Our growers want to stop spraying whole fields of sugar beet for the sake of scattered weeds.
We need a solar-powered autonomous weeding robot that drives along the rows, finds the weeds and gives each one a small dose of herbicide.

1. Volume is 12 a year at a middle price; cost matters, but less than reliable work.
2. It treats weeds anywhere across a strip 1.8 m wide, at least 3,600 an hour, each within 20 mm of its place.
3. The dose leaves less than 200 mm above the soil, at 2 bar. The robot carries two liquids, 15 litres of each, and can give either to any weed.
4. Rows are 450, 500 or 600 mm apart. The wheels run between them, and the farmer resets them with hand tools. Crop 250 mm tall must pass underneath unharmed.
5. It works at 0.4 m/s, climbs 10 % on soft soil with full tanks, and stays put there when power fails.
6. Its solar supply gives 380 W in field use, on a 24 V system. It works on through an hour without sun.
7. Dry mass is 130 kg. For transport it fits within 2.5 m by 2.5 m and 1.6 m of height, and one hoist hook can lift it.
8. It lives outdoors in rain and dust, and works in wind of 60 km/h.
9. A person walking behind can stop it at once. It restarts only after a separate, deliberate reset, to ISO 13849-1.
10. We are a small sheet-metal and machining shop. Our press brake folds up to 2 m, and there is no money for injection moulds or casting dies.

---

## What the field asks of the machine

I estimate 149 kg dry and 179 kg with full tanks. On a 10 % slope each of two driven wheels of 230 mm radius needs 179 × 9.81 × 0.1 × 0.23 / 2 = 20 N m. Soft soil, with an assumed rolling coefficient of 0.1, asks another 20.

The solar supply sets the roof. Two light modules of 1,640 × 990 mm give 190 W each in the field. The legs then have to hold that roof above the crop and the tools.

## Four choices that shape the robot

| Choice | Option | At the brief's limits | Result |
|---|---|---|---|
| Reaching weeds | Fixed nozzle bar | Must hang above 250 mm crop, but spray from below 200 | Out |
| | One delta arm | 900 mm reach at 38° of ball tilt needs 1,462 mm rods; with the tool centred the elbows stand 1,150 mm out, past a roof 850 mm from middle to end | Out |
| | Two delta arms | 840 mm rods reach 840 × sin 38° = 517 mm | Chosen |
| Modules | Crosswise | Roof 1,640 wide; at a 2,000 track the legs stand 883 from the middle, outside it | Out |
| | Lengthwise, side by side | Frame 2,200 × 1,700 covers legs and arms | Chosen |
| Wheels | Four driven | Two more 2.9 kg gear motors, on a machine already too heavy | Out |
| | Two driven, two casters | 2 × 40 N m rated about matches the need; steers by speed difference | Chosen |
| Camera | Under the roof, 1.1 m up | Needs a 79° view, with the arms in it | Out |
| | On a mast | From 2.2 m up, tilted 20° ahead, a 42° view is enough | Chosen, and must fold |

## Two arms that share the middle

The deltas hang 990 mm apart. Their elbows can reach 655 mm out, so two arms facing each other would collide. I turn one delta half a turn against the other and stagger them by 230 mm lengthwise, so the inner arms pass each other, one slanting forward and the other back.

Upper arms are 520 mm long. With the tool 495 mm to one side at spraying height, one arm hangs 74° below level and another 19°, inside the range of 3° above to 90° below.

A 1 kg tool end held by one level arm takes 1 × 9.81 × 0.52 = 5 N m. Shared by three arms and brought to 480°/s in 0.1 s, it takes 0.33 × 0.52² × 84 = 7.5 N m per arm, and the mass of the arm and its rods comes on top. The servo gives 8 N m rated and 20 peak. At that peak the 20 × 20 × 1.5 mm arm tube sees 20,000 / 637 = 31 MPa from the servo's torque.

Each tool has two valves and nozzles, one per liquid. The nozzle tip works 144 mm above the soil.

## Driving without loading the gearbox

Each front wheel has a 24 V, 200 W motor with a 100:1 gearbox: 40 N m rated, 80 peak, 30 rpm, which is 0.72 m/s. Its spring brake holds 0.35 × 100 = 35 N m against the slope's 20.

The wheel shaft runs on its own two 6005 bearings, 32 mm apart, with the wheel 22 mm outside the outer one. If hard braking puts all the weight on the front wheels, each carries 880 N and the outer bearing 880 × 54 / 32 = 1.5 kN. A sideways push of 100 N at the soil adds 100 × 230 / 32 = 0.7 kN. The bearing's static rating is about 6.5 kN.

Peak drive is 80 / 0.23 = 348 N at the soil. At the leg's lower cross bar, 810 mm up, that is 282 N m. The drilled 50 × 50 × 3 mm leg has a section modulus of 5.7 cm³ there, so it sees 50 MPa. The wheel stands 117 mm outside the leg, and 880 N there adds at most 13; welded 6061 yields at about 105.

The rear legs lean 10°. Each caster axle trails its swivel line by 86 mm, and turning it right round would lift the frame by 2 × 86 × sin 10° = 30 mm. The robot's weight therefore swings it back to trailing.

## A roof stiff enough to carry legs and camera

The same 348 N acts 1.2 m below the frame, a pitch moment of 418 N m per leg. A 40 × 40 × 2 mm side rail alone would see 114 MPa, beyond yield at its welds. A 60 × 60 × 3 mm stringer beside each side rail sees 34 MPa.

Each leg bracket hangs on four M8 bolts in slots of two rails. Slackened, it slides 220 mm, so the track runs from 1,650 to 2,090 mm. The brief's rows need 1,800 and 2,000.

For lifting, the front lugs carry about 1,350 N at the middle of a 1,950 mm rail. Alone, that rail would see 129 MPa, so two ribs pass load to the rails before and behind it.

## Weight over the driven wheels

The tanks sit 49 mm ahead of the front axle, so filling them adds grip and hardly changes the caster load. Battery and electronics fill a sealed box under the front edge. It is 2.2 m long, past our brake's 2 m, so it is two folded halves with a welded seam.

## Materials and processes at twelve a year

| Pieces | Material | Process and what it asks |
|---|---|---|
| Rails, ribs, stringers, legs | Aluminium 6061-T6 tube | Sawn, drilled, TIG welded; holes that must line up are drilled after welding |
| Brackets, spine, box, tray, clamps | Aluminium 5052-H32 | Laser cut and bent; a deep U is split into halves |
| Top plates, delta bases, tool plates | Aluminium 6061-T6 | Laser cut, drilled in jigs |
| Yokes, arm hubs | Aluminium 6061-T6 | Milled; bearing seats bored in one pass |
| Motor tubes, carriers | Aluminium 6061-T6 | Turned; tube seats bored after welding |
| Wheel shafts; hubs | 42CrMo4; C45 | Turned, with keyways |
| Caster forks | S235 hoop and tabs, S355 stem | Bent tube, welded |
| Arm bowls | ASA | Vacuum formed over one cheap tool |
| Camera head, valve covers | PA12 | Laser sintered, no tool |

Modules, wheels, gear motors, drives, battery, tanks, pumps, valves and ball joints are bought.

## Leads that must follow moving arms

Box cables leave through three split glands in its lid, under the modules. Wheel leads run down inside the front legs. Valve leads hang in a 415 mm loop from a clip; the arm takes 370 of it when it hangs straight down. Hoses follow another arm and end in a coil above the valves.

## Stopping and restarting

The red button on the spine's rear slope opens two contactors in series. Drives, pumps and valves go dead and the brakes close. A flush blue button resets the safety relay once the red one is out.

## Building and servicing it

1. Slide the nut bars into the slotted rails, then weld the frame.
2. Screw the front box up from inside its ribs; hang legs and deltas.
3. Lay cables and hoses while the roof is open.
4. Fit spine and modules, lift in the strapped tanks, add the mast.

The box opens from the front, but removing it whole means lifting the modules first. Tanks are filled in place through the spine.

## Check against the brief

- **Strip of 1.8 m:** met; the arms reach 990 mm to each side of the robot's middle.
- **3,600 weeds an hour:** to be tested; a planned 1.7 s cycle gives 4,200 for both arms.
- **Within 20 mm:** to be tested, with little margin. Wind of 60 km/h puts 12 N on the camera head, which shifts its view by an estimated 8 mm; drive force may add an estimated 10. That leaves 2 mm for arms, camera and timing, so the mast must be stiffened and the whole error worked out before release.
- **Spray height:** met, 144 mm. **Two liquids, 15 litres each:** met, 15.1. **2 bar:** to be tested.
- **Row settings:** met.
- **Crop of 250 mm:** missed beside the drive wheels. The motor tubes run 190 mm above the soil and reach 270 mm inward from the wheel's middle, so they brush the next row at 450 and 500 mm spacing, and at 600 its leaves, as they end 30 mm from its middle. Each motor must lie lengthwise beside its wheel on an angle gearbox, so that the drive ends well short of a row 225 mm away; its size has to be worked out, the leg's foot must make room for it, it costs mass, and it must still give the wheel the 40 N m that a soft slope needs. A tool that dips to a weed beside a tall plant can touch its leaves too. Do the growers accept that, or should the robot leave such weeds alone?
- **0.4 m/s:** met, 0.72. **10 % on soft soil:** to be tested; the need equals the rated 40 N m, so soil softer than I assumed asks for a larger gear motor. **Holding there:** met.
- **380 W, 24 V:** not shown; the glass modules give 2 × 190 = 380 W, but the charger's loss comes off that. What reaches the 24 V side has to be worked out, and the lighter modules must give enough above 190 W each to cover the loss. **An hour without sun:** 25.6 V × 30 Ah = 768 Wh, two hours at 380 W; the real draw is to be tested.
- **130 kg dry:** missed by about 19 kg. The two glass modules weigh 26 kg, so lighter film-faced ones must replace them, at some cost in life outdoors. What they save, less what the angle gearboxes, the stiffer mast and any added section at the welds weigh, has to be worked out; would the buyer accept the rest above 130 kg?
- **Transport:** met with the casters trailing and the mast folded; 2,295 mm wide over the caster forks at the widest track, 2,015 long, 1,445 high. Casters turned outward at that track would stand past 2.5 m. **Lifting:** to be tested, once the stress left in the lug rail with its ribs is worked out.
- **Rain, dust and 60 km/h wind:** to be tested. **Stop and reset:** circuit provided, to be proven to ISO 13849-1.
- **Shop limits:** met; the longest bend, on the spine, is 1,573 mm, and no piece that we make needs an injection mould or casting die.
- **Price:** not costed; bought parts and shop hours must be priced before we build.

Fatigue is the structural weak spot. On the narrowest track I estimate about a million full load reversals at the stringer joints. From 80 N m forward to 45 in braking, stress swings by 34 × 125 / 80 = 53 MPa there and by 78 at the leg's welded lower bar; handbooks allow such welds under 50. Both places need more section or a lower torque limit, and then a test. Tall legs also let the roof sway by an estimated 11 to 20 mm under braking, so the controller must hold back doses until the roof is still.

The model below still has the long motor tubes and the glass modules. I won't release it before the lengthwise motors are drawn in, the placing error and the welds' fatigue are solved and the mass is settled with the buyer; the question about leaves can wait for the first field trial.

design.py (build123d, millimetres) builds the pieces and their assembly, and ends with product, the parts list, where each made piece names the folder of its shop programs. Part 1 of 5:

FILE: design.py
"""Solar-powered autonomous weeding robot: two driven wheels, two casters, two delta arms with spot sprayers."""

import math
from collections import namedtuple
from functools import cache

from build123d import *

# +x is right, +y is forward, +z is up.

# ---------------------------------------------------------------- roof frame
WIDTH, LENGTH = 2200, 1700
RAIL, RAIL_CORNER = 40, 2
LIGHT_WALL, HEAVY_WALL = 2, 3
FRAME_LOW = 1180
FRAME_TOP, FRAME_MID = FRAME_LOW + RAIL, FRAME_LOW + RAIL / 2
EDGE_X, EDGE_Y = (WIDTH - RAIL) / 2, (LENGTH - RAIL) / 2
CROSS_LENGTH = WIDTH - 2 * RAIL
LEG_RAIL_PITCH = 200
REAR_LEG_RAIL_Y = -EDGE_Y + LEG_RAIL_PITCH
FRONT_LEG_RAIL_Y = (490, 490 + LEG_RAIL_PITCH)
ARM_RAIL_Y, ARM_RAIL_PITCH = -80, 230
STRINGER, STRINGER_X = 60, 1005  # two stringers take the legs' pitch moment; they reach up inside the modules' frames
STRINGER_ENDS = (REAR_LEG_RAIL_Y, FRONT_LEG_RAIL_Y[1])
INNER_LENGTH = 2 * STRINGER_X - STRINGER
HAUNCH_FROM, HAUNCH_H, HAUNCH_BEVEL = 750, STRINGER - RAIL, 60  # channels make the ends of the front leg rails as deep as the stringers
STRINGER_CAP_T, VENT_D = 3, 4
RIB_X = (-850, -300, 300, 850)
RIB_LENGTH = EDGE_Y - FRONT_LEG_RAIL_Y[1] - RAIL
RIB_Y, RIB_BOLT_PITCH, RIB_ACCESS = (EDGE_Y + FRONT_LEG_RAIL_Y[1]) / 2, 44, 13
SPINE_RIB_Y = (ARM_RAIL_Y + ARM_RAIL_PITCH, *FRONT_LEG_RAIL_Y)  # two ribs share the front lifting lugs' load among these rails
SLOT_W = 9
TRACK_MIN, TRACK_MAX = 1650, 2090  # rows 350 to 700 apart
NUT_BAR_T, NUT_BAR_W, NUT_BAR_PAD, KEEPER_L = 8, 18, (24, 32), 35
CLEAR = {3: 3.4, 4: 4.5, 5: 5.5, 6: 6.6, 8: 9, 10: 11}  # ISO 273 medium
BONDED_SEAL = (5.7, 9, 1)  # bore, outside and thickness, for M5
PITCH = {3: 0.5, 4: 0.7, 5: 0.8, 6: 1, 8: 1.25, 10: 1.5}
RIVET_NUT = {5: (7, 9, 0, 12), 6: (9, 13, 1.5, 15.5)}  # hole, head, head height, length; the M5 is countersunk
CLINCH_HOLE = {4: 5.4, 6: 8.75}
CLINCH_STANDOFF_D, CLINCH_STANDOFF_L, CLINCH_STANDOFF_THREAD = 7.1, 8, 5.5  # blind
EDGE_BREAK = 0.5
BORE_GRIP, SHAFT_GRIP = 0.02, 0.01  # bearings are 2RS C3; the ring that turns against its load sits in N7 or on k5, and the other floats in H7 or on g6

# ---------------------------------------------------------------- solar modules and spine
MODULE_W, MODULE_L, MODULE_H = 990, 1640, 35
MODULE_X = 580
MODULE_LIP, MODULE_FOOT, MODULE_WALL, LAMINATE = 11, 25, 2, 3
JUNCTION_Y, JUNCTION_SIZE = 320, (110, 90, 22)
CLAMP_T, CLAMP_FOOT_W, CLAMP_FOOT_L, CLAMP_TOP_W, CLAMP_LIP = 3, 34, 19, 50, 8
CLAMP_REACH, CLAMP_SIDE_Y, CLAMP_SLOT = 17, 540, 9
PAD_T, PAD_GAP = 8, 6.5  # a clamp's rubber pad, free and squeezed with about 135 N; it still presses when the gap is 1.1 wider
MODULE_SCREW_X, MODULE_SCREW_Y, MODULE_ACCESS = 98, (REAR_LEG_RAIL_Y, FRONT_LEG_RAIL_Y[0]), 11  # two screws from below hold each module's inner edge
MODULE_STOP = (100, MODULE_L / 2 + 5)  # a screw head on each side of the spine's nose stops the module
SPINE_T, SPINE_W, SPINE_TOP = 2, 169, 1258
SPINE_REAR, SPINE_FRONT, NOSE_ANGLE, NOSE_LENGTH, CHEEK_L = -775, 802, 25, 74, 50
STOP_HOLE, STOP_DOWN, STOP_TRAVEL = 22.3, 30, 4  # IEC 60947-5-1 panel hole
ANTENNA_Y, BUTTON_Y, RADIO_Y = -725, -490, -425
RESET_Y, RESET_TRAVEL = -555, 2.5  # flush, and reached from behind the robot
SPINE_GROMMET, SPINE_GROMMET_HOLE = (55, 1238), 16  # x and z in the front wall; the bare hole passes an RJ45 plug
HATCH_W, HATCH_L, HATCH_Y, HATCH_LAP = 120, 760, 15, 22
HATCH_SCREWS = [(x, y) for x in (-50, 50) for y in (-330, 0, 330)]
COMPASS_Y, COMPASS_PITCH = -230, 64
POST_D, POST_X = 16, 58
POST_H = SPINE_TOP - SPINE_T - FRAME_TOP
POST_Y = (REAR_LEG_RAIL_Y, FRONT_LEG_RAIL_Y[1])
LUG_T, LUG_D, LUG_EYE, LUG_H, LUG_FOOT, LUG_GAP = 6, 50, 20, 71, 32, 53
LUG_Y = (REAR_LEG_RAIL_Y, FRONT_LEG_RAIL_Y[0])

# ---------------------------------------------------------------- leg brackets and legs
BRACKET_T, BRACKET_R, BRACKET_H, BRACKET_DEPTH = 4, 6, 402, 82
BRACKET_LOW = FRAME_LOW - BRACKET_H
BRACKET_SET = BRACKET_T + BRACKET_R
LEAN = 10  # of the rear legs and of each bracket's front wing
WING_FOOT, WING_KNEE, WING_TOP, FRONT_WING_LESS = 52, (222, 306), 204, 34
WING_STRIP, WING_BAR, WEB_SEAM, WEB_SEAM_H = 46, (290, 322), 60, 150
LEG_INSET, INNER_TAB, TAB_W, TAB_REACH = 30, 188, 32, 24
TAB_PITCH = INNER_TAB - LEG_INSET
TOP_PLATE_T, TOP_PLATE_LAND = 12, 6
TOP_PLATE_BEAMS, TOP_PLATE_LEAD_HOLE = (40, 20), 26  # its outer and inner beam span both rails, so that the wings are not bent across their thickness
WASHER_T, LEG_WASHER_D, LEG_WASHER_T = 1.6, 24, 2
BAR_D, BAR_HEIGHTS, SPARE_HOLE_H = 20, (32, 308), 204
REAR_TRACK, FRONT_TRACK, FRONT_LEG_X = 1908, 1970, 868
LEG_TOP = 1162
REAR_LEG, REAR_LEG_WALL, REAR_LEG_FORWARD = 40, 2, 26
FRONT_LEG, FRONT_LEG_WALL, FRONT_LEG_FORWARD = 50, 3, 35
REAR_BRACKET_Y = -EDGE_Y + TAB_REACH
FRONT_BRACKET_Y = FRONT_LEG_RAIL_Y[0] + TAB_REACH
AXLE_Y = FRONT_BRACKET_Y + FRONT_LEG_FORWARD
SIN, COS, TAN = (f(math.radians(LEAN)) for f in (math.sin, math.cos, math.tan))

# ---------------------------------------------------------------- drive wheel; places are measured from the robot's middle
DRIVE_R, DRIVE_TYRE_W, DRIVE_LUGS, LUG_DEPTH = 230, 112, 18, 14  # tyre 4.00-10
DRIVE_SEAT_R, DRIVE_FLANGE_R, DRIVE_RIM_W, DISC_T = 127, 141, 84, 3
TUBE_D, TUBE_WALL, TUBE_START, TUBE_LENGTH = 80, 5, 721, 245
TUBE_END = TUBE_START + TUBE_LENGTH
TUBE_SCREW_FROM_END, CAP_SCREW_FROM_END, TUBE_CABLE_AT, TUBE_CABLE_HOLE, TUBE_DRAIN_AT = 19, 6, 863, 28, 770
TUBE_SEAT_D, TUBE_MOUTH_D = 72, 74  # all screw holes lie in the mouths, which the O-rings pass untouched; seats and mouths are bored H7 after welding
RAMP_D, RAMP_L = 73.6, 3  # a 15 degree cone leads each O-ring from the mouth into its seat
GLAND_D, GLAND_W = 69, 2.8  # for O-ring 69 x 2
PLUG_D, REGISTER_D = TUBE_SEAT_D - 0.05, TUBE_MOUTH_D - 0.05
DOWEL_D, DOWEL_L, DOWEL_PROUD = 8, 16, 2  # two dowels take the drive's torque
CARRIER_START, CARRIER_LENGTH = 918, 58
WHEEL_BEARING = (25, 47, 12)  # 6005
WHEEL_BEARING_AT, WHEEL_SPACER_L, WHEEL_FLOAT = 7, 20, 0.2
HUB_START = CARRIER_START + WHEEL_BEARING_AT + 2 * WHEEL_BEARING[2] + WHEEL_SPACER_L
HUB_BOSS_D, HUB_BOSS_L, HUB_D, HUB_T, HUB_PILOT_D, HUB_PILOT_L, HUB_BORE, WHEEL_PCD = 35, 15, 100, 10, 40, 9, 22, 80
HUB_LENGTH = HUB_BOSS_L + HUB_T + HUB_PILOT_L
HUB_KEY, HUB_KEY_L, HUB_KEY_DEPTH, HUB_KEY_AT, HUB_KEY_ANGLES = 6, 28, 3.5, 60, (0, 180)  # DIN 6885 A 6 x 6 x 28
HUB_WASHER_T = 5
WHEEL_MOTOR_SHAFT, WHEEL_MOTOR_REACH, WHEEL_MOTOR_PCD, WHEEL_MOTOR_L = 16, 40, 58, 168
WHEEL_LEADS = {"wheel power": -3.5, "wheel feedback": 4}  # beside the leg's middle
MOTOR_PLUGS = {"wheel power": ("Motor power plug", -8, 12), "wheel feedback": ("Motor feedback plug", 8, 9)}  # place across the motor's tail and width
MOTOR_PLUG_AT, MOTOR_PLUG_L, MOTOR_PLUG_H, MOTOR_PLUG_STROKE = -3, 20, 15, 6  # they go in along the axis, and the cap keeps them from backing out
WHEEL_LEAD_PAST = FRONT_LEG_X - BAR_D / 2 - 6  # between the leg's wall and its two bars
WHEEL_LEAD_R, WHEEL_LEAD_TAIL_R = 30, 31  # along the motor and round its tail
WHEEL_LEAD_BACK = 10  # where they leave their plugs, behind the motor
FRONT_LEG_COPE = 28  # the leg's end lies this far above the axle, and is cut to the motor tube

# ---------------------------------------------------------------- caster
CASTER_R, CASTER_TYRE_W, CASTER_BLOCKS = 195, 100, 40  # tyre 4.00-8
CASTER_SEAT_R, CASTER_FLANGE_R, CASTER_RIM_W, CASTER_HUB_W = 102, 114, 78, 80
BEAD_GRIP = 0.3  # the bead is stretched over its seat
CASTER_BEARING = (20, 47, 14)  # 6204
SWIVEL_BEARING = (20, 32, 7)  # 6804
FORK_D, FORK_WALL, FORK_R, FORK_TINE, FORK_RAKE = 25, 2, 90, 152, 25
FORK_AXLE_DROP, FORK_AXLE_BACK, FORK_TAB_T, CROWN_DROP = 266, 18, 5, 32
AXLE_HALF = FORK_R - FORK_D / 2 - FORK_TAB_T
SLEEVE_D, SLEEVE_L, SLEEVE_FLANGE, SLEEVE_SPAN, SLEEVE_BOLT = 35.7, 168, 4, 131, 156
SWIVEL_BEARING_AT, SWIVEL_SEAL = 1, (24, 32, 4)
SWIVEL_CAP_L = 22  # it carries the cross bolt's clamping force
STEM_SPIGOT, CIRCLIP_GROOVE, CIRCLIP_T = 16, 19, 1.2  # DIN 471 20 x 1.2
RAKE = math.radians(FORK_RAKE)
REAR_LEG_LOW = CASTER_R + FORK_AXLE_DROP * math.cos(RAKE) - FORK_AXLE_BACK * math.sin(RAKE) + CROWN_DROP * COS
REAR_LEG_LENGTH = 710

# ---------------------------------------------------------------- delta arms
DELTA_X = 495
BASE_R, UPPER_ARM, FOREARM, TOOL_R, ROD_PITCH = 135, 520, 840, 50, 100
ARM_ANGLES = (0, 120, 240)
SHOULDER_UP, SHOULDER_DOWN = -3, 90  # degrees below level
TOOL_AT = {"left": (-718, -180, 166), "right": (656, -64, 220)}
BASE_D, BASE_T, BASE_WINDOW, BASE_WINDOW_R, BASE_CABLE_HOLE = 524, 6, 80, 165, 40
BASE_BOLT_SPREAD = 190
BASE_BOLTS = [(ARM_RAIL_PITCH / 2, BASE_BOLT_SPREAD), (ARM_RAIL_PITCH / 2, -BASE_BOLT_SPREAD), (-ARM_RAIL_PITCH / 2, 0)]
BASE_LOW = FRAME_LOW - RIVET_NUT[6][2] - BASE_T
YOKE_W, YOKE_HALF, YOKE_UP, YOKE_DOWN, YOKE_GAP, YOKE_BRIDGE, YOKE_SCREW = 60, 24, 42, 30, 24, 31, 20
SHOULDER_BEARING = (20, 32, 7)  # 6804
SHOULDER_SEAT_D, SHOULDER_SEAT_L, SHOULDER_FLAT, SERVO_SHAFT, SERVO_SCREW = 22, 25, 10, 10, 22
ARM_HUB_T, ARM_HUB_HALF, ARM_HUB_BACK, ARM_HUB_TONGUE, ARM_HUB_SCREW, ARM_HUB_SLIT = 16.8, 16, 24, 84, 18, 2
ARM_TUBE, ARM_WALL, ARM_START, ARM_PAST = 20, 1.5, 40, 14
ELBOW_D, BALL_D, BALL_STANDOFF = 12, 10, 12
ELBOW_L = ROD_PITCH - 2 * BALL_STANDOFF
ROD_D, ROD_WALL, SOCKET_NECK = 10, 1, 14
SOCKET_LIP = 1.4  # past the ball's centre; the unfilled cup stretches over the ball
SERVO_SOCKET = (29, 122)  # from its axis and from its flange
BUFFER_R, ARM_DRIVE_R, ARM_DRIVE_PITCH = 240, 58, 76
SENSOR_X, SENSOR_Z = 23, 6  # in the yoke's far cheek, out of the arm's way; the hub covers it from 20 degrees below level upward
SENSOR_L, SENSOR_GAP = 45, 1  # its lock nut sets the gap to the hub's side
SENSOR_FACE = ARM_HUB_T / 2 + SENSOR_GAP
SENSOR_PITCH = 1  # M8 x 1 to IEC 60947-5-2
DISTRIBUTOR_Y, DISTRIBUTOR_SIZE, DISTRIBUTOR_SCREWS = -130, (60, 50, 28), [(-38, 0), (38, 0)]
BOWL_SHEET, BOWL_WALL, BOWL_R, BOWL_DEPTH, BOWL_FLAT_R, BOWL_SKIRT = 3, 2.25, 238, 128, 110, 38
BOWL_SLOT_W, BOWL_SLOT_FROM, BOWL_SCREW_R = 34, 112, 254
BOWL_HOLE = 5.5  # leaves the plastic room to grow
BOWL_SCREW_ANGLES = [a + b for a in ARM_ANGLES for b in (-20, 20)]
TOOL_T, TOOL_BAR, VALVE_PITCH, VALVE_D, VALVE_H = 8, 12, 24, 19, 52
COVER_D, COVER_H, COVER_WALL, COVER_SCREW_PITCH, COVER_LEAD_Z = 66, 62, 2, 48, 40
HOSE_ARM, LEAD_ARM, LEAD_DROP_X, SLEEVE_OD = 0, 120, 205, 6
CLIP_T, CLIP_W, CLIP_SCREW, CLIP_Z = 1.2, 10, 11, FRAME_LOW + 10  # a P-clip on each arm rail anchors the lead
HOSE_D = 6  # hose 6 x 4: the longest loses under 0.1 bar at the nozzle's 0.42 l/min
HOSE_UNDER = 14  # below the shoulder's axis, where the hoses pass the home sensor
HOSE_COIL_R, HOSE_COIL_AT, HOSE_COIL_TURN = 35, (73, 110), {"left": 90, "right": 20}
ARM_TIES, ROD_TIES = (260, 420), (130, 390, 650)
BOWL_TIE = 70  # inside the bowl: it keeps the hoses on their arm and off the edge of the slot
ELBOW_LOOP = (50, 20, 25)  # past, beside and below the elbow: the leads' slack for the stretched arm
WRIST_LOOP = ((95, 0, 150), (COVER_D + 35, 0, COVER_LEAD_Z))  # the leads' arch into the valve cover: slack for the wrist at the swath's edge
LEAD_LOOP = {"left": ((120, 145, 95), (190, 130, 20), (185, 25, 0)), "right": ((130, 10, 50), (130, 105, 10), (190, 65, -25))}  # along, beside and above the arm: 415 from clip to tie, of which the arm takes 370 when it hangs straight down

# ---------------------------------------------------------------- mast and camera
MAST_Y, HINGE_Z, MAST_D, MAST_WALL = 828, 1280, 30, 2
MAST_CABLE_HOLE = 16  # in the foot; it passes an RJ45 plug
FOOT_L, FOOT_H = 154, 20
HEAD_LOW, HEAD_SOCKET, HEAD_SLEEVE_D = 2127, 118, 42
MAST_LENGTH = HEAD_LOW + HEAD_SOCKET - HINGE_Z - FOOT_H / 2
BRACE_T, BRACE_H, BRACE_W = 8, 172, 15
EAR_T, EAR_W = 6, 32
EAR_X = FOOT_L / 2 + WASHER_T
PIVOT_SHOULDER, PIVOT_DISCS, PIVOT_DISC_T = 16, 5, 0.9
PIVOT_STACK = PIVOT_SHOULDER - EAR_T - 3 * WASHER_T  # from 6.25 free: 820 N on the nylon washers of each pivot, 6 N m of friction in all
STAY_W, STAY_D, STAY_PAST, STAY_SLOT_FROM = 10, 20, (9, 14), 50
STAY_LOW, STAY_HIGH = (LUG_Y[1], 1273), (MAST_Y, 1566)
STAY_LENGTH = math.dist(STAY_LOW, STAY_HIGH)
STAY_X = -LUG_GAP / 2 + 0.5 + STAY_W / 2
BUSH_D, BUSH_L, BUSH_PIN_D, REST_D = 16, 13, 10, 10  # the bush sits in one wall and leaves the cable 16 of the bore
HEAD_ROWS = [(45, -14, 128, 29), (75, -23, 130, 33), (112, -26, 116, 34), (145, -23, 88, 31), (170, -13, 56, 22), (182, 0, 34, 11), (186, 10, 22, 4)]  # height, rear, front, half width
HEAD_ROOM = [(44, -11, 125, 26), (75, -20, 127, 30), (111, -23, 113, 31), (143, -20, 85, 28), (167, -10, 54, 19), (179, 3, 31, 8)]
HEAD_CLAMPS, HEAD_CLAMP_W, HEAD_CLAMP_Y = (12, 110), 24, -29
CARRIER_SCREWS = [(-17, 27), (17, 27), (0, 119)]
CAMERA_TILT, LENS_AT, CAMERA_W, LENS_L, CAMERA_L, WINDOW_D = 20, (80, 10), 29, 38, 42, 42
CAMERA_SCREWS, HOOD_FLOOR_T = (48, 68), 4
CAMERA_PLUG_D, CAMERA_PLUG_H = 15, 20  # an angled M12 plug

# ---------------------------------------------------------------- front box and tanks
BOX_T, BOX_REAR, BOX_DEPTH, BOX_H, BOX_TOP_HALF, BOX_LIP = 2, 722, 126, 198, 1098, 20
BOX_LOW_HALF = BOX_TOP_HALF - BOX_H
BOX_MID = FRAME_LOW - BOX_H / 2
# Three split glands in the lid, under the modules, and the diameter of each cable that they seal
ENTRY_D, ENTRY_PCD, SIDE_ENTRY_X, SPINE_ENTRY_X = 50, 28, 725, 235
SIDE_LEADS = {"arm feed": 11, "wheel power": 7, "wheel feedback": 5, "solar": 5, "valves": SLEEVE_OD, "pump": 4, "arm CAN": 4}
SPINE_LEADS = {"camera": 5, "stop": 4, "GNSS": 4, "button": 4, "radio": 4, "compass": 4, "reset": 4}
PANEL_HOLE, BOX_PORT_Y, DRAIN_X, CHARGE_X = 16.3, 60, 870, 820  # in the floor: a breather and drain at each end, and the charge socket on the left
DRAIN_SLOT = (3, 2)  # through drain and nut, level with the floor
COVER_SCREW_INSET, COVER_SCREW_STEP = 12, 160
BOX_COVER_HOLE_Y = BOX_H / 2 - COVER_SCREW_INSET
LID_SCREW_X, FLOOR_SCREW_X = (range(COVER_SCREW_STEP // 2, half, COVER_SCREW_STEP) for half in (BOX_TOP_HALF, BOX_LOW_HALF))
END_SCREW_X = BOX_TOP_HALF - BOX_H / 2 - COVER_SCREW_INSET * math.sqrt(2)
HALF_COVER_SCREWS = [(x, BOX_COVER_HOLE_Y) for x in LID_SCREW_X] + [(x, -BOX_COVER_HOLE_Y) for x in FLOOR_SCREW_X]
BOX_COVER_SCREWS = [(s * x, y) for s in (-1, 1) for x, y in HALF_COVER_SCREWS + [(END_SCREW_X, 0)]]
GASKET_W, GASKET_T, GASKET_GAP = 15, 9, CLINCH_STANDOFF_L - BOX_T  # the standoffs set its squeeze
BOX_COVER_AT = BOX_DEPTH - BOX_T  # under the front rail's overhang
BOX_MOUTH = BOX_COVER_AT - GASKET_GAP
BOX_COVER_HOLE = 5.5  # takes up the weld's shrinkage
PLATE_L, PLATE_H, PLATE_T = 1690, 152, 5
PLATE_SCREWS = [(x, y) for x in (-700, -222, 222, 700) for y in (-62, 62)]
EAR_THICK = 3.5
# Units on the mounting plate: places along it, width, height, depth, sockets
UNITS = {
    "Solar charger": ((300,), 120, 100, 50, 4),
    "Fuse box": ((410,), 66, 100, 56, 9),
    "Contactor": ((480, 545), 55, 60, 58, 4),
    "Drive fuse box": ((615,), 66, 100, 40, 7),
    "Precharge relay": ((680,), 34, 60, 40, 2),
    "Vision computer": ((-345,), 160, 110, 56, 6),
    "RTK receiver": ((-605,), 46, 100, 28, 2),
    "Safety relay": ((-665,), 45, 100, 95, 7),
    "Wheel drive": ((795, -795), 84, 110, 30, 5),
}
SOCKET_PITCH, SOCKET_W, SOCKET_DEPTH, SOCKET_ROW, PORT_L = 16, 11, 2, 14, 10
ARM_DRIVE_SIZE = (44, ARM_DRIVE_PITCH - 16, 26)
ARM_DRIVE_SOCKETS = [(x, y, ARM_DRIVE_SIZE[2]) for x, y in ((10, -14), (-10, 14), (-10, -14))]  # supply and CAN, servo, sensor
DISTRIBUTOR_SOCKETS = [(-SOCKET_PITCH, 1), (0, 1), (SOCKET_PITCH, 1), (-SOCKET_PITCH, -1), (SOCKET_PITCH, -1)]  # place and side: three drives, feed, CAN
BATTERY_L, BATTERY_H, BATTERY_D = 360, 148, 104
BATTERY_SOCKETS = [(BATTERY_L / 2, 30, z) for z in (30, 50, 70, 90)]
BATTERY_SCREWS = [(x, y) for x in (-192, 192) for y in (-50, 50)]
BOARD_X, BOARD_L, BOARD_W, BOARD_T, BOARD_LIFT, BOARD_PLUG_H = -505, 130, 90, 1.6, 10, 7.7
BOARD_HOLES = [(x, y) for x in (-60, 0, 60) for y in (-40, 40)]
# The board's plugs: place and poles
BOARD_PLUGS = {
    "switched": (-43, 36, 3), "supply": (-28, 36, 2), "stop": (-12, 36, 2), "computer": (13, 36, 3), "wheel drive": (29, 36, 3), "compass": (46, 36, 4),
    "left pump": (-46, -36, 2), "right pump": (-29, -36, 2), "left valve 1": (-12, -36, 2), "left valve 2": (12, -36, 2), "right valve 1": (29, -36, 2), "right valve 2": (46, -36, 2),
}
TRAY_T, TRAY_HALF, TRAY_REAR, TRAY_DEPTH, TRAY_FLOOR, TRAY_LIP, TRAY_BOLT_X = 3, 478, 480, 236, 1017, 20, 494
TRAY_Y, TRAY_WINDOW_PITCH = TRAY_REAR + TRAY_DEPTH / 2, 135
TRAY_POST_D, TRAY_POST_Y = 12, [y + 6 for y in FRONT_LEG_RAIL_Y]  # two posts between the tanks carry the tray's middle, beside its lips
TANK_L, TANK_H, TANK_CORNER, TANK_X, TANK_WALL = 462, 157, 20, 238, 2.2  # 15 l up to the end of the filler pipe, with air above it
FILLER_X, FILLER_D, FILLER_BORE, FILLER_L = 52, 40, 36, 95  # each tank is filled in place, through the spine
FILLER_FLANGE, FILLER_SCREW, FILLER_BEAD, TANK_HOLE = 3, 30, 41, 44
TAP_X, TAP_BOSS, TAP_OUTLET, TAP_THREAD = 3 * TRAY_WINDOW_PITCH, 10, (22, 0, -18), (13.16, 1.337)  # G1/4
# Outside each end of the tray: place along it, width, height, depth, and the push-in ports, inlet first, by place and end
WET_UNITS = {"Strainer": (-30, 40, 80, 54, ((0, -1), (0, 1))), "Pump": (35, 56, 110, 62, ((-15, 1), (3, 1), (17, 1)))}
STRAP_X, STRAP_W, STRAP_T, STRAP_TAIL = (-340, -90, 340, 90), 25, 1.2, 125

LOW = (Align.CENTER, Align.CENTER, Align.MIN)
HIGH = (Align.CENTER, Align.CENTER, Align.MAX)
SIDES = {"left": -1, "right": 1}
FLIP = Rot(180, 0, 0)


# ================================================================ features that many pieces share
Bore = namedtuple("Bore", "at along d depth tap sink fine", defaults=(0, 0, 0))  # tap: length of the thread, whose size is d; sink: diameter of the countersink; fine: a pitch that isn't coarse
Flange = namedtuple("Flange", "start end angle face flanges", defaults=((),))  # it lies left of start to end, its face's x runs along that line
Blank = namedtuple("Blank", "t r face flanges", defaults=((),))
Section = namedtuple("Section", "w h wall corner")


def core_of(bore):
    return round(bore.d - (bore.fine or PITCH[bore.d]), 1) if bore.tap else bore.d


def drill(bores):
    """Drilled and tapped holes with their 118 degree points."""
    for b in bores:
        core = core_of(b)
        with Locations(Plane(b.at, z_dir=b.along)):
            Cylinder(core / 2, b.depth, align=LOW, mode=Mode.SUBTRACT)
            if b.tap:
                Cylinder(b.d / 2, b.tap, align=LOW, mode=Mode.SUBTRACT)
            if b.sink:
                Cone(b.sink / 2, 0, b.sink / 2, align=LOW, mode=Mode.SUBTRACT)
            with Locations((0, 0, b.depth)):
                Cone(core / 2, 0, 0.3 * core, align=LOW, mode=Mode.SUBTRACT)


def tapped_through(x, y, top, size, thickness, fine=0):
    return Bore((x, y, top), (0, 0, -1), size, thickness + 5 * PITCH[size], thickness + 2 * PITCH[size], fine=fine)


def outline(points, holes=(), corner=0):
    """A flat polygon with round holes (x, y, d)."""
    with BuildSketch() as sketch:
        with BuildLine():
            Polyline(*points, close=True)
        make_face()
        if corner:
            fillet(sketch.vertices(), corner)
        for x, y, d in holes:
            with Locations((x, y)):
                Circle(d / 2, mode=Mode.SUBTRACT)
    return sketch.sketch


def tab(length, reach, holes=(), corner=3):
    """A plain flange with its two free corners rounded."""
    with BuildSketch() as sketch:
        Rectangle(length, reach, align=Align.MIN)
        if corner:
            fillet(sketch.vertices().group_by(Axis.Y)[-1], corner)
        for x, y, d in holes:
            with Locations((x, y)):
                Circle(d / 2, mode=Mode.SUBTRACT)
    return sketch.sketch


def hinge_of(flange):
    (x0, y0), (x1, y1) = flange.start, flange.end
    return Pos(x0, y0) * Rot(0, 0, math.degrees(math.atan2(y1 - y0, x1 - x0)))


def bend_centre(blank, flange):
    return blank.t + blank.r if flange.angle > 0 else -blank.r


def leaf_of(blank, flange):
    """Where a flange's face lies on its parent once it is bent."""
    centre = bend_centre(blank, flange)
    return hinge_of(flange) * Pos(0, 0, centre) * Rot(flange.angle, 0, 0) * Pos(0, 0, -centre)


def fold(blank, leaf=None, place=Location()):
    """A sheet-metal base face, and each of its flanges behind a round bend."""
    leaf = leaf or blank
    extrude(place * leaf.face, blank.t, dir=Plane(place).z_dir)
    for flange in leaf.flanges:
        hinge = place * hinge_of(flange)
        length = math.dist(flange.start, flange.end)
        edge = Face(Wire.make_polygon([(0, 0, 0), (length, 0, 0), (length, 0, blank.t), (0, 0, blank.t)]))
        axis = Axis((0, 0, bend_centre(blank, flange)), (math.copysign(1, flange.angle), 0, 0))
        add(hinge * Solid.revolve(edge, abs(flange.angle), axis))
        fold(blank, flange, place * leaf_of(blank, flange))


def other_hand(blank, leaf=None):
    """The same flat, bent the other way."""
    leaf = leaf or blank
    return leaf._replace(flanges=[other_hand(blank, f)._replace(angle=-f.angle) for f in leaf.flanges])


def box_section(section):
    with BuildSketch(Plane.YZ) as sketch:
        RectangleRounded(section.w, section.h, section.corner)
        Rectangle(section.w - 2 * section.wall, section.h - 2 * section.wall, mode=Mode.SUBTRACT)
    return sketch.sketch


def ring(outer, inner, plane=Plane.XY):
    with BuildSketch(plane) as sketch:
        Circle(outer / 2)
        Circle(inner / 2, mode=Mode.SUBTRACT)
    return sketch.sketch


def contour(steps, inside=False, broken=EDGE_BREAK):
    """Corners (r, z) of steps (d, from, to), with a chamfer on each edge that stands out."""
    sign, points = -1 if inside else 1, []
    for k, (d, z0, z1) in enumerate(steps):
        r = d / 2
        before = k == 0 or sign * (d - steps[k - 1][0]) > 4 * broken
        after = k == len(steps) - 1 or sign * (d - steps[k + 1][0]) > 4 * broken
        points += [(r - sign * broken, z0), (r, z0 + broken)] if before else [(r, z0)]
        points += [(r, z1 - broken), (r - sign * broken, z1)] if after else [(r, z1)]
    return points


def half_section(points):
    return Plane.XZ * outline(points)


def turned(outside, bore=(), broken=EDGE_BREAK):
    """The half section of a turned piece."""
    inner = contour(bore, True, broken)[::-1] if bore else [(0, outside[-1][2]), (0, outside[0][1])]
    return half_section(contour(outside, False, broken) + inner)


def keyway(width, reach, z0, z1, angles=(0,)):
    with Locations(*[Pos(0, 0, z0) * Rot(0, 0, angle) for angle in angles]):
        Box(reach, width, z1 - z0, align=(Align.MIN, Align.CENTER, Align.MIN), mode=Mode.SUBTRACT)


def radial(angles, d, z, size, depth, tap=0):
    """Holes that go in square to a round face."""
    ways = [Vector(1, 0, 0).rotate(Axis.Z, a) for a in angles]
    return [Bore(tuple(w * d / 2 + Vector(0, 0, z)), tuple(-w), size, depth, tap) for w in ways]


def circle_points(diameter, angles):
    return [(diameter / 2 * math.cos(math.radians(a)), diameter / 2 * math.sin(math.radians(a))) for a in angles]


# ================================================================ roof frame, TIG welded
LIGHT_RAIL = Section(RAIL, RAIL, LIGHT_WALL, RAIL_CORNER)
HEAVY_RAIL = Section(RAIL, RAIL, HEAVY_WALL, RAIL_CORNER)
STRINGER_TUBE = Section(STRINGER, STRINGER, HEAVY_WALL, RAIL_CORNER)


def nut_holes(spots, size, face):
    """Holes for rivet nuts in a rail's top (1) or underside (-1)."""
    hole, head, high, _ = RIVET_NUT[size]
    return [Bore((x, y, face * RAIL / 2), (0, 0, -face), hole, 6, sink=0 if high else head) for x, y in spots]


def travel(track):
    return (TRACK_MIN - track) / 2, (TRACK_MAX - track) / 2


def slot_ends(leg_x, track):
    """Centres of the ends of a row-setting slot: the M8 bolts stop against them."""
    play = (SLOT_W - 8) / 2
    inward, outward = travel(track)
    return leg_x - TAB_PITCH + inward + play, leg_x + outward - play


REAR_SLOT, FRONT_SLOT = slot_ends(REAR_TRACK / 2, REAR_TRACK), slot_ends(FRONT_LEG_X, FRONT_TRACK)
SIDE_RAIL_HOLES = nut_holes([(s * CLAMP_SIDE_Y, MODULE_X + MODULE_W / 2 + CLAMP_REACH - EDGE_X) for s in (-1, 1)], 5, 1)
END_RAIL_HOLES = nut_holes([(s * MODULE_X, MODULE_L / 2 + CLAMP_REACH - EDGE_Y) for s in (-1, 1)], 5, 1)
REAR_RAIL_HOLES = END_RAIL_HOLES + nut_holes([(s * MODULE_STOP[0], MODULE_STOP[1] - EDGE_Y) for s in (-1, 1)], 5, 1)
MODULE_SCREW_HOLES = [Bore((s * MODULE_SCREW_X, 0, -RAIL / 2), (0, 0, 1), d, depth) for s in (-1, 1) for d, depth in ((CLEAR[5], RAIL + 2), (MODULE_ACCESS, 8))]
FRONT_LEG_RAIL_HOLES = nut_holes([(s * TRAY_BOLT_X, 0) for s in (-1, 1)], 6, -1)
MIDDLE_RAIL_HOLES = nut_holes([(s * DELTA_X + t * BASE_BOLT_SPREAD, 0) for s in (-1, 1) for t in (-1, 1)], 6, -1)
ARM_RAIL_HOLES = nut_holes([(DELTA_X, 0)], 6, -1)
CLIP_HOLES = [Bore((LEAD_DROP_X - CLIP_SCREW, RAIL / 2, CLIP_Z - FRAME_MID), (0, -1, 0), RIVET_NUT[5][0], 6, sink=RIVET_NUT[5][1])]
RIB_HOLES = [Bore((s * RIB_BOLT_PITCH / 2, 0, RAIL / 2), (0, 0, -1), d, depth) for s in (-1, 1) for d, depth in ((CLEAR[6], RAIL + 2), (RIB_ACCESS, 8))]
POST_HOLES = [Bore((0, 0, POST_H), (0, 0, -1), 6, 17, 13)]
TRAY_POST_L = FRAME_LOW - TRAY_FLOOR
TRAY_POST_HOLES = [Bore((0, 0, TRAY_POST_L), (0, 0, -1), 6, 22, 18)]


def mitre(length):
    extrude(outline([(-length / 2 - RAIL / 2, RAIL), (-length / 2 + 1.5 * RAIL, -RAIL), (length / 2 - 1.5 * RAIL, -RAIL), (length / 2 + RAIL / 2, RAIL)]), RAIL, both=True, mode=Mode.INTERSECT)


def row_slots(ends):
    with Locations(*[(s * sum(ends) / 2, 0, -RAIL / 2) for s in (-1, 1)]):
        add(Solid.extrude(Face(Wire.make_polygon([(x * (ends[1] - ends[0]) / 2, y * SLOT_W / 2) for x, y in ((-1, -1), (1, -1), (1, 1), (-1, 1))])), (0, 0, HEAVY_WALL)), mode=Mode.SUBTRACT)
    with Locations(*[(s * x, 0, -RAIL / 2) for s in (-1, 1) for x in ends]):
        Cylinder(SLOT_W / 2, HEAVY_WALL, align=LOW, mode=Mode.SUBTRACT)


@cache
def make_side_rail():
    with BuildPart() as rail:
        extrude(box_section(LIGHT_RAIL), LENGTH / 2, both=True)
        mitre(LENGTH)
        drill(SIDE_RAIL_HOLES)
    return rail.part


@cache
def make_front_rail():
    with BuildPart() as rail:
        extrude(box_section(LIGHT_RAIL), WIDTH / 2, both=True)
        mitre(WIDTH)
        drill(END_RAIL_HOLES)
    return rail.part


@cache
def make_rear_rail():
    with BuildPart() as rail:
        extrude(box_section(HEAVY_RAIL), WIDTH / 2, both=True)
        mitre(WIDTH)
        drill(REAR_RAIL_HOLES)
        row_slots(REAR_SLOT)
    return rail.part


@cache
def make_rear_leg_rail():
    with BuildPart() as rail:
        extrude(box_section(HEAVY_RAIL), CROSS_LENGTH / 2, both=True)
        drill(MODULE_SCREW_HOLES)
        row_slots(REAR_SLOT)
    return rail.part


def front_leg_rail(length, holes):
    with BuildPart() as rail:
        extrude(box_section(HEAVY_RAIL), length / 2, both=True)
        drill(holes)
        row_slots(FRONT_SLOT)
    return rail.part


@cache
def make_front_leg_rail():
    return front_leg_rail(CROSS_LENGTH, FRONT_LEG_RAIL_HOLES)


@cache
def make_short_leg_rail():
    return front_leg_rail(INNER_LENGTH, FRONT_LEG_RAIL_HOLES + MODULE_SCREW_HOLES)


STRINGER_HOLES = [Bore((0, 0, -STRINGER / 2), (0, 0, 1), VENT_D, 2 * HEAVY_WALL)]  # vent and drain


@cache
def make_stringer():
    with BuildPart() as stringer:
        extrude(box_section(STRINGER_TUBE), (STRINGER_ENDS[1] - STRINGER_ENDS[0] - RAIL) / 2, both=True)
        drill(STRINGER_HOLES)
    return stringer.part


@cache
def make_stringer_cap():
    """It stands on the rear leg rail and shuts the stringer's mouth."""
    with BuildPart() as cap:
        extrude(tab(STRINGER, HAUNCH_H, corner=RAIL_CORNER), STRINGER_CAP_T)
    return cap.part


def haunch(end):
    """A channel with its back on z = 0 and its legs along z, bevelled at its inner end."""
    with BuildPart() as channel:
        Box(end - HAUNCH_FROM, RAIL, HAUNCH_H, align=(Align.MIN, Align.CENTER, Align.MIN))
        with Locations((0, 0, HEAVY_WALL)):
            Box(end - HAUNCH_FROM, RAIL - 2 * HEAVY_WALL, HAUNCH_H, align=(Align.MIN, Align.CENTER, Align.MIN), mode=Mode.SUBTRACT)
        split(bisect_by=Plane((0, 0, HAUNCH_H), z_dir=Vector(1, 0, 0).rotate(Axis.Y, -HAUNCH_BEVEL)))
    return channel.part


@cache
def make_short_haunch():
    """It butts on the stringer, in line with its top wall."""
    return haunch(STRINGER_X - STRINGER / 2)


@cache
def make_long_haunch():
    """It runs across the stringer's end and shuts its mouth."""
    return haunch(STRINGER_X + STRINGER / 2)


NUT_BAR_HOLES = [tapped_through(x, 0, NUT_BAR_T, 8, NUT_BAR_T) for x in (-TAB_PITCH / 2, FRONT_WING_LESS - TAB_PITCH / 2, 0, TAB_PITCH / 2 - FRONT_WING_LESS, TAB_PITCH / 2)]


@cache
def make_nut_bar():
    """It slides in a rail and can't turn. Its holes suit either wing, and a keeper in the middle one holds it down on the slot."""
    with BuildPart() as bar:
        with BuildSketch() as plan:
            Rectangle(TAB_PITCH, NUT_BAR_W)
            with GridLocations(TAB_PITCH, 1, 2, 1):
                Rectangle(*NUT_BAR_PAD)
            fillet(plan.vertices(), 3)
        extrude(amount=NUT_BAR_T)
        drill(NUT_BAR_HOLES)
    return bar.part


@cache
def make_middle_rail():
    with BuildPart() as rail:
        extrude(box_section(LIGHT_RAIL), INNER_LENGTH / 2, both=True)
        drill(MIDDLE_RAIL_HOLES)
    return rail.part


@cache
def make_arm_rail():
    with BuildPart() as rail:
        extrude(box_section(LIGHT_RAIL), INNER_LENGTH / 2, both=True)
        drill(ARM_RAIL_HOLES + CLIP_HOLES)
    return rail.part


@cache
def make_box_rib():
    with BuildPart() as rib:
        extrude(box_section(HEAVY_RAIL), RIB_LENGTH / 2, both=True)
        drill(RIB_HOLES)
    return rib.part


SPINE_RIB_HOLES = [Bore((0, 0, -RAIL / 2), (0, 0, 1), VENT_D, 2 * LIGHT_WALL)]  # vent and drain


def spine_rib(start, end):
    with BuildPart() as rib:
        extrude(box_section(LIGHT_RAIL), (end - start - RAIL) / 2, both=True)
        drill(SPINE_RIB_HOLES)
    return rib.part


@cache
def make_long_spine_rib():
    return spine_rib(*SPINE_RIB_Y[:2])


@cache
def make_short_spine_rib():
    return spine_rib(*SPINE_RIB_Y[1:])


@cache
def make_spine_post():
    with BuildPart() as post:
        Cylinder(POST_D / 2, POST_H, align=LOW)
        drill(POST_HOLES)
    return post.part


@cache
def make_tray_post():
    with BuildPart() as post:
        Cylinder(TRAY_POST_D / 2, TRAY_POST_L, align=LOW)
        drill(TRAY_POST_HOLES)
    return post.part


@cache
def make_lifting_lug():
    with BuildPart() as lug:
        with BuildSketch():
            add(outline([(-LUG_FOOT / 2, 0), (LUG_FOOT / 2, 0), (LUG_FOOT / 2, LUG_H), (-LUG_FOOT / 2, LUG_H)]))
            with Locations((0, LUG_H)):
                Circle(LUG_D / 2)
                Circle(LUG_EYE / 2, mode=Mode.SUBTRACT)
            with Locations((0, STAY_LOW[1] - FRAME_TOP)):  # the stay's pivot
                Circle(CLEAR[6] / 2, mode=Mode.SUBTRACT)
        extrude(amount=LUG_T)
    return lug.part


EAR_H = HINGE_Z - FRAME_TOP
EAR_HOLES = [Bore((0, EAR_H, EAR_T), (0, 0, -1), 8.2, EAR_T + 2)]


@cache
def make_mast_ear():
    with BuildPart() as ear:
        with BuildSketch():
            Rectangle(EAR_W, EAR_H, align=(Align.CENTER, Align.MIN))
            with Locations((0, EAR_H)):
                Circle(EAR_W / 2)
        extrude(amount=EAR_T)
        drill(EAR_HOLES)
    return ear.part


# ================================================================ roof fittings
def blank_module_clamp():
    """The riser lies against the module; the foot turns out and the lip turns in."""
    t = CLAMP_T
    rise = MODULE_H + PAD_GAP - 3 * t
    riser = outline([(-CLAMP_FOOT_W / 2, 0), (CLAMP_FOOT_W / 2, 0), (CLAMP_TOP_W / 2, rise), (-CLAMP_TOP_W / 2, rise)])
    with BuildSketch() as foot:
        add(tab(CLAMP_FOOT_W, CLAMP_FOOT_L))
        with Locations((CLAMP_FOOT_W / 2, CLAMP_REACH - 2 * t)):
            SlotOverall(CLAMP_SLOT, CLEAR[5], rotation=90, mode=Mode.SUBTRACT)
    return Blank(t, t, riser, [Flange((CLAMP_FOOT_W / 2, 0), (-CLAMP_FOOT_W / 2, 0), 90, foot.sketch), Flange((-CLAMP_TOP_W / 2, rise), (CLAMP_TOP_W / 2, rise), -90, tab(CLAMP_TOP_W, CLAMP_LIP))])


@cache
def make_module_clamp():
    with BuildPart() as clamp:
        fold(blank_module_clamp())
    return clamp.part


def blank_spine():
    t = SPINE_T
    half, drop = SPINE_W / 2 - 2 * t, SPINE_TOP - FRAME_TOP - 2 * t - 4
    with BuildSketch() as top:
        add(outline([(-half, SPINE_REAR), (half, SPINE_REAR), (half, SPINE_FRONT), (-half, SPINE_FRONT)]))
        with Locations((0, HATCH_Y)):
            RectangleRounded(HATCH_W - 2 * HATCH_LAP, HATCH_L - 2 * HATCH_LAP, 12, mode=Mode.SUBTRACT)
        with Locations(*[(s * (LUG_GAP + LUG_T) / 2, y) for s in (-1, 1) for y in LUG_Y]):
            RectangleRounded(LUG_T + 3, LUG_D + 4, 1, mode=Mode.SUBTRACT)
        holes = [(s * POST_X, y, CLEAR[6]) for s in (-1, 1) for y in POST_Y] + [(x, y + HATCH_Y, CLINCH_HOLE[4]) for x, y in HATCH_SCREWS]
        holes += [(s * FILLER_X, TRAY_Y + k * FILLER_SCREW, CLINCH_HOLE[4] if k else FILLER_BEAD + 1) for s in (-1, 1) for k in (-1, 0, 1)]
        for x, y, d in holes + [(0, y, PANEL_HOLE) for y in (ANTENNA_Y, RESET_Y, BUTTON_Y, RADIO_Y)]:
            with Locations((x, y)):
                Circle(d / 2, mode=Mode.SUBTRACT)
    side, end = tab(SPINE_FRONT - SPINE_REAR - 2 * t, drop), half - t
    nose = tab(2 * end, NOSE_LENGTH, [(end, STOP_DOWN, STOP_HOLE)])
    front = tab(2 * end, drop, [(end + SPINE_GROMMET[0], SPINE_TOP - 2 * t - SPINE_GROMMET[1], SPINE_GROMMET_HOLE)])
    slope = math.radians(NOSE_ANGLE)
    cheek = [(0, 0), (CHEEK_L, 0), (CHEEK_L, (drop - t - CHEEK_L * math.sin(slope)) / math.cos(slope)), ((drop - t) * math.sin(slope), (drop - t) * math.cos(slope))]
    cheeks = [Flange((0, t), (0, t + CHEEK_L), -90, outline(cheek)), Flange((2 * end, t + CHEEK_L), (2 * end, t), -90, outline([(CHEEK_L - x, y) for x, y in cheek[::-1]]))]
    return Blank(t, t, top.sketch, [
        Flange((end, SPINE_REAR), (-end, SPINE_REAR), -NOSE_ANGLE, nose, cheeks),
        Flange((-half, SPINE_REAR + t), (-half, SPINE_FRONT - t), -90, side),
        Flange((half, SPINE_FRONT - t), (half, SPINE_REAR + t), -90, side),
        Flange((-end, SPINE_FRONT), (end, SPINE_FRONT), -90, front)])


@cache
def make_spine():
    with BuildPart() as spine:
        fold(blank_spine())
    return spine.part


@cache
def make_spine_hatch():
    with BuildPart() as hatch:
        with BuildSketch():
            RectangleRounded(HATCH_W, HATCH_L, 8)
            with Locations(*HATCH_SCREWS, *[(0, COMPASS_Y + s * COMPASS_PITCH / 2) for s in (-1, 1)]):
                Circle(CLEAR[4] / 2, mode=Mode.SUBTRACT)
        extrude(amount=SPINE_T)
    return hatch.part


# ================================================================ leg brackets and legs
WING_H = BRACKET_H - TOP_PLATE_T
FRONT_BEND_H = (WING_H - BRACKET_SET * SIN) / COS
FRONT_WING_H = FRONT_BEND_H + BRACKET_R * TAN  # past the bend its edge rises to the top plate again


def bar_length(height):
    """From the rear wing's inner face to the front wing's."""
    return BRACKET_DEPTH + height * TAN - BRACKET_T / COS - BRACKET_T


def wing(height, bend, bolts, less=0):
    """An open triangle with two posts: x runs up the bend, y inward from it."""
    def at(inward, up):
        return up, inward - BRACKET_SET - less * (inward > 2 * WING_FOOT)
    window = outline([at(WING_STRIP, 87), at(WING_STRIP + 16, 87), at(INNER_TAB - 14, WING_BAR[0]), at(WING_STRIP, WING_BAR[0])], corner=6)
    notch = outline([at(WING_STRIP, WING_BAR[1]), at(INNER_TAB - 6, WING_BAR[1]), at(INNER_TAB - TAB_W / 2, height), at(INNER_TAB - TAB_W / 2, height + 20), at(WING_STRIP, height + 20)])
    holes = [(*at(LEG_INSET, up), CLEAR[8]) for up in (*bolts, SPARE_HOLE_H)] + [(*at(WING_KNEE[0] - 20, WING_KNEE[1]), 6)]
    with BuildSketch() as sketch:
        add(outline([at(BRACKET_SET, 0), at(WING_FOOT, 0), at(*WING_KNEE), at(WING_TOP, height), at(BRACKET_SET + BRACKET_R, height), at(BRACKET_SET, bend)], holes))
        add([window, notch], mode=Mode.SUBTRACT)
        fillet(sketch.vertices().filter_by(lambda v: abs(v.X - WING_BAR[1]) < 0.01), 5)
    return sketch.sketch


# A bracket is two halves with a welded seam in its side web, as a brake can't close so deep a U
def blank_rear_wing():
    """A strip of the side web and the upright wing."""
    web = outline([(BRACKET_SET, 0), (WEB_SEAM, 0), (WEB_SEAM, WING_H), (BRACKET_SET, WING_H)])
    return Blank(BRACKET_T, BRACKET_R, web, [Flange((BRACKET_SET, 0), (BRACKET_SET, WING_H), 90, wing(WING_H, WING_H, BAR_HEIGHTS))])

def blank_front_wing():
    """The rest of the side web and the leaning wing."""
    low = (BRACKET_DEPTH - BRACKET_SET * COS, BRACKET_SET * SIN)
    high = (low[0] + FRONT_BEND_H * SIN, WING_H)
    web = outline([(WEB_SEAM, 0), low, high, (high[0] - 26, WING_H), (WEB_SEAM + 10, WEB_SEAM_H), (WEB_SEAM, WEB_SEAM_H)])
    face = wing(FRONT_WING_H, FRONT_BEND_H, [(h - BRACKET_T * SIN) / COS for h in BAR_HEIGHTS], FRONT_WING_LESS)
    return Blank(BRACKET_T, BRACKET_R, web, [Flange(high, low, 90, Pos(FRONT_BEND_H, 0) * mirror(face, Plane.YZ, mode=Mode.PRIVATE))])


@cache
def make_left_rear_wing():
    with BuildPart() as half:
        fold(blank_rear_wing())
    return half.part


@cache
def make_left_front_wing():
    with BuildPart() as half:
        fold(blank_front_wing())
    return half.part


@cache
def make_right_rear_wing():
    with BuildPart() as half:
        mirror(make_left_rear_wing(), Plane.XY.offset(BRACKET_T / 2))
    return half.part


@cache
def make_right_front_wing():
    with BuildPart() as half:
        mirror(make_left_front_wing(), Plane.XY.offset(BRACKET_T / 2))
    return half.part


# The top plate's x runs inward from the side web, and its y forward from the rear wing.
TOP_PLATE_BOLTS = [(inward, ahead - TAB_REACH) for ahead, less in ((0, 0), (LEG_RAIL_PITCH, FRONT_WING_LESS)) for inward in (LEG_INSET, INNER_TAB - less)]
TOP_PLATE_HOLES = [Bore((x, y, TOP_PLATE_T), (0, 0, -1), CLEAR[8], TOP_PLATE_T + 2) for x, y in TOP_PLATE_BOLTS]


@cache
def make_top_plate():
    """Two beams and a tie bar, welded on the posts and the side web. Turned over, it suits the other hand."""
    land, half, (outer, inner) = TOP_PLATE_LAND, TAB_W / 2, TOP_PLATE_BEAMS
    rear, front = -TAB_REACH - half, LEG_RAIL_PITCH - TAB_REACH + half
    rear_wing, front_wing = (-land, BRACKET_T + land), (bar_length(WING_H) - land + BRACKET_T, bar_length(WING_H) + land + 2 * BRACKET_T)
    post, far, near = WING_STRIP + land, INNER_TAB, INNER_TAB - FRONT_WING_LESS
    with BuildPart() as plate:
        with BuildSketch() as plan:
            add(outline([
                (-land, rear_wing[0]), (LEG_INSET - half, rear), (LEG_INSET + half, rear), (post, rear_wing[0]),
                (far - half - land, rear_wing[0]), (far - half, rear), (far + half, rear), (far + half + land, rear_wing[1]),
                (far + inner / 2 - land, rear_wing[1] + half), (near + inner / 2 + land, front_wing[0] - half), (near + half + land, front_wing[0]),
                (near + half, front), (near - half, front), (near - half - land, front_wing[0]),
                (near - inner / 2 + land, front_wing[0] - half), (far - inner / 2 - land, rear_wing[1] + half), (far - half - 2 * land, rear_wing[1]),
                (post, rear_wing[1]), (post, WEB_SEAM), (outer - land, WEB_SEAM + 2 * half), (outer - land, front_wing[0] - 2 * half), (post, front_wing[0]),
                (LEG_INSET + half, front), (LEG_INSET - half, front), (-land, front_wing[1])]))
            fillet(plan.vertices(), 5)
            with Locations((LEG_INSET, FRONT_LEG_FORWARD)):
                Circle(TOP_PLATE_LEAD_HOLE / 2, mode=Mode.SUBTRACT)
        extrude(amount=TOP_PLATE_T)
        drill(TOP_PLATE_HOLES)
    return plate.part


def bar_holes(height):
    return [Bore((0, 0, 0), (1, 0, 0), 8, 23, 18), Bore((bar_length(height), 0, 0), (-COS, 0, SIN), 8, 23, 18)]


def leg_bar(height):
    """A bar across the leg, with its front end cut to the leaning wing."""
    with BuildPart() as bar:
        with BuildSketch(Plane.YZ):
            Circle(BAR_D / 2)
        extrude(amount=bar_length(height) + BAR_D)
        split(bisect_by=Plane((bar_length(height), 0, 0), z_dir=(-COS, 0, SIN)))
        drill(bar_holes(height))
    return bar.part


@cache
def make_lower_leg_bar():
    return leg_bar(BAR_HEIGHTS[0])


@cache
def make_upper_leg_bar():
    return leg_bar(BAR_HEIGHTS[1])


# Legs lie along x from their lower end, with y forward.
REAR_LEG_TUBE = Section(REAR_LEG, REAR_LEG, REAR_LEG_WALL, RAIL_CORNER)
FRONT_LEG_TUBE = Section(FRONT_LEG, FRONT_LEG, FRONT_LEG_WALL, RAIL_CORNER)
FRONT_LEG_LOW = DRIVE_R + FRONT_LEG_COPE
FRONT_LEG_LENGTH = LEG_TOP - FRONT_LEG_LOW
DRILL_START = REAR_LEG / 2 + 3
REAR_LEG_HOLES = [Bore(((BRACKET_LOW + h - REAR_LEG_LOW) / COS - DRILL_START * TAN, -DRILL_START, 0), (SIN, COS, 0), BAR_D + 0.25, 2 * DRILL_START) for h in BAR_HEIGHTS]
REAR_LEG_HOLES.append(Bore((SLEEVE_BOLT, -REAR_LEG / 2, 0), (0, 1, 0), CLEAR[6], REAR_LEG + 2))
FRONT_LEG_HOLES = [Bore((BRACKET_LOW + h - FRONT_LEG_LOW, -FRONT_LEG / 2, 0), (0, 1, 0), BAR_D + 0.25, FRONT_LEG + 2) for h in BAR_HEIGHTS]


@cache
def make_rear_leg():
    with BuildPart() as leg:
        extrude(box_section(REAR_LEG_TUBE), REAR_LEG_LENGTH)
        drill(REAR_LEG_HOLES)
    return leg.part


@cache
def make_front_leg():
    with BuildPart() as leg:
        extrude(box_section(FRONT_LEG_TUBE), FRONT_LEG_LENGTH)
        with Locations((-FRONT_LEG_COPE, 0, 0)):
            Cylinder(TUBE_D / 2, FRONT_LEG, mode=Mode.SUBTRACT)
        drill(FRONT_LEG_HOLES)
    return leg.part


# ================================================================ wheel drive; z points outward and x up
TUBE_SCREW_ANGLES, DOWEL_ANGLES, CAP_SCREW_ANGLES, MOTOR_SCREW_ANGLES = (0, 180), (90, 270), (90, 270), (45, 135, 225, 315)
TUBE_SCREW_HOLES = radial(TUBE_SCREW_ANGLES, TUBE_D, TUBE_LENGTH - TUBE_SCREW_FROM_END, CLEAR[6], 8)
TUBE_DOWEL_HOLES = radial(DOWEL_ANGLES, TUBE_D, TUBE_LENGTH - TUBE_SCREW_FROM_END, DOWEL_D, 8)
TUBE_CAP_HOLES = radial(CAP_SCREW_ANGLES, TUBE_D, CAP_SCREW_FROM_END, CLEAR[4], 8)
TUBE_DRAIN_HOLES = radial((180,), TUBE_D, TUBE_DRAIN_AT - TUBE_START, 6, 10, 7)
MOTOR_TUBE_HOLES = TUBE_SCREW_HOLES + TUBE_CAP_HOLES + TUBE_DRAIN_HOLES + radial((0,), TUBE_D, TUBE_CABLE_AT - TUBE_START, TUBE_CABLE_HOLE, 8)
CARRIER_FLANGE_AT, CAP_SPIGOT = TUBE_END - CARRIER_START, 24
TUBE_MOUTH_DEPTHS, TUBE_SEAT_DEPTHS = (11, 28), (CAP_SPIGOT + 1, CARRIER_FLANGE_AT + 1)  # at the cap and at the carrier
TUBE_BORE = TUBE_D - 2 * TUBE_WALL
CARRIER_STEP, CAP_STEP = CARRIER_FLANGE_AT - TUBE_MOUTH_DEPTHS[1] + 1, TUBE_MOUTH_DEPTHS[0] - 1
CARRIER_OUTSIDE = [(PLUG_D, 0, CARRIER_STEP), (REGISTER_D, CARRIER_STEP, CARRIER_FLANGE_AT), (TUBE_D, CARRIER_FLANGE_AT, CARRIER_LENGTH)]
CARRIER_WEB = (WHEEL_BEARING_AT + WHEEL_BEARING[2], WHEEL_BEARING_AT + WHEEL_BEARING[2] + WHEEL_SPACER_L - WHEEL_FLOAT)
CARRIER_BORE = [(WHEEL_BEARING[1], 0, CARRIER_WEB[0]), (41, *CARRIER_WEB), (WHEEL_BEARING[1], CARRIER_WEB[1], CARRIER_LENGTH)]
CARRIER_HOLES = ([Bore((x, y, CARRIER_LENGTH), (0, 0, -1), CLEAR[5], CARRIER_LENGTH + 2) for x, y in circle_points(WHEEL_MOTOR_PCD, MOTOR_SCREW_ANGLES)]
                 + radial(TUBE_SCREW_ANGLES, REGISTER_D, CARRIER_FLANGE_AT - TUBE_SCREW_FROM_END, 6, 13.5, 10.5))  # blind, so that they don't pass the seals
CARRIER_DOWEL_HOLES = radial(DOWEL_ANGLES, REGISTER_D, CARRIER_FLANGE_AT - TUBE_SCREW_FROM_END, DOWEL_D, 12)
CARRIER_GROOVE = (GLAND_D, 8, 8 + GLAND_W)
CAP_OUTSIDE = [(TUBE_D, -6, 0), (REGISTER_D, 0, CAP_STEP), (PLUG_D, CAP_STEP, CAP_SPIGOT)]
CAP_BORE, CAP_GROOVE = (62, 11), (GLAND_D, 17, 17 + GLAND_W)  # the leads turn round the motor's tail in this bore
CAP_HOLES = radial(CAP_SCREW_ANGLES, REGISTER_D, CAP_SCREW_FROM_END, 4, 11, 9)
SHAFT_SEAT_END = 2 * WHEEL_BEARING[2] + WHEEL_SPACER_L - 0.5
WHEEL_SHAFT_END = SHAFT_SEAT_END + HUB_LENGTH - 0.5
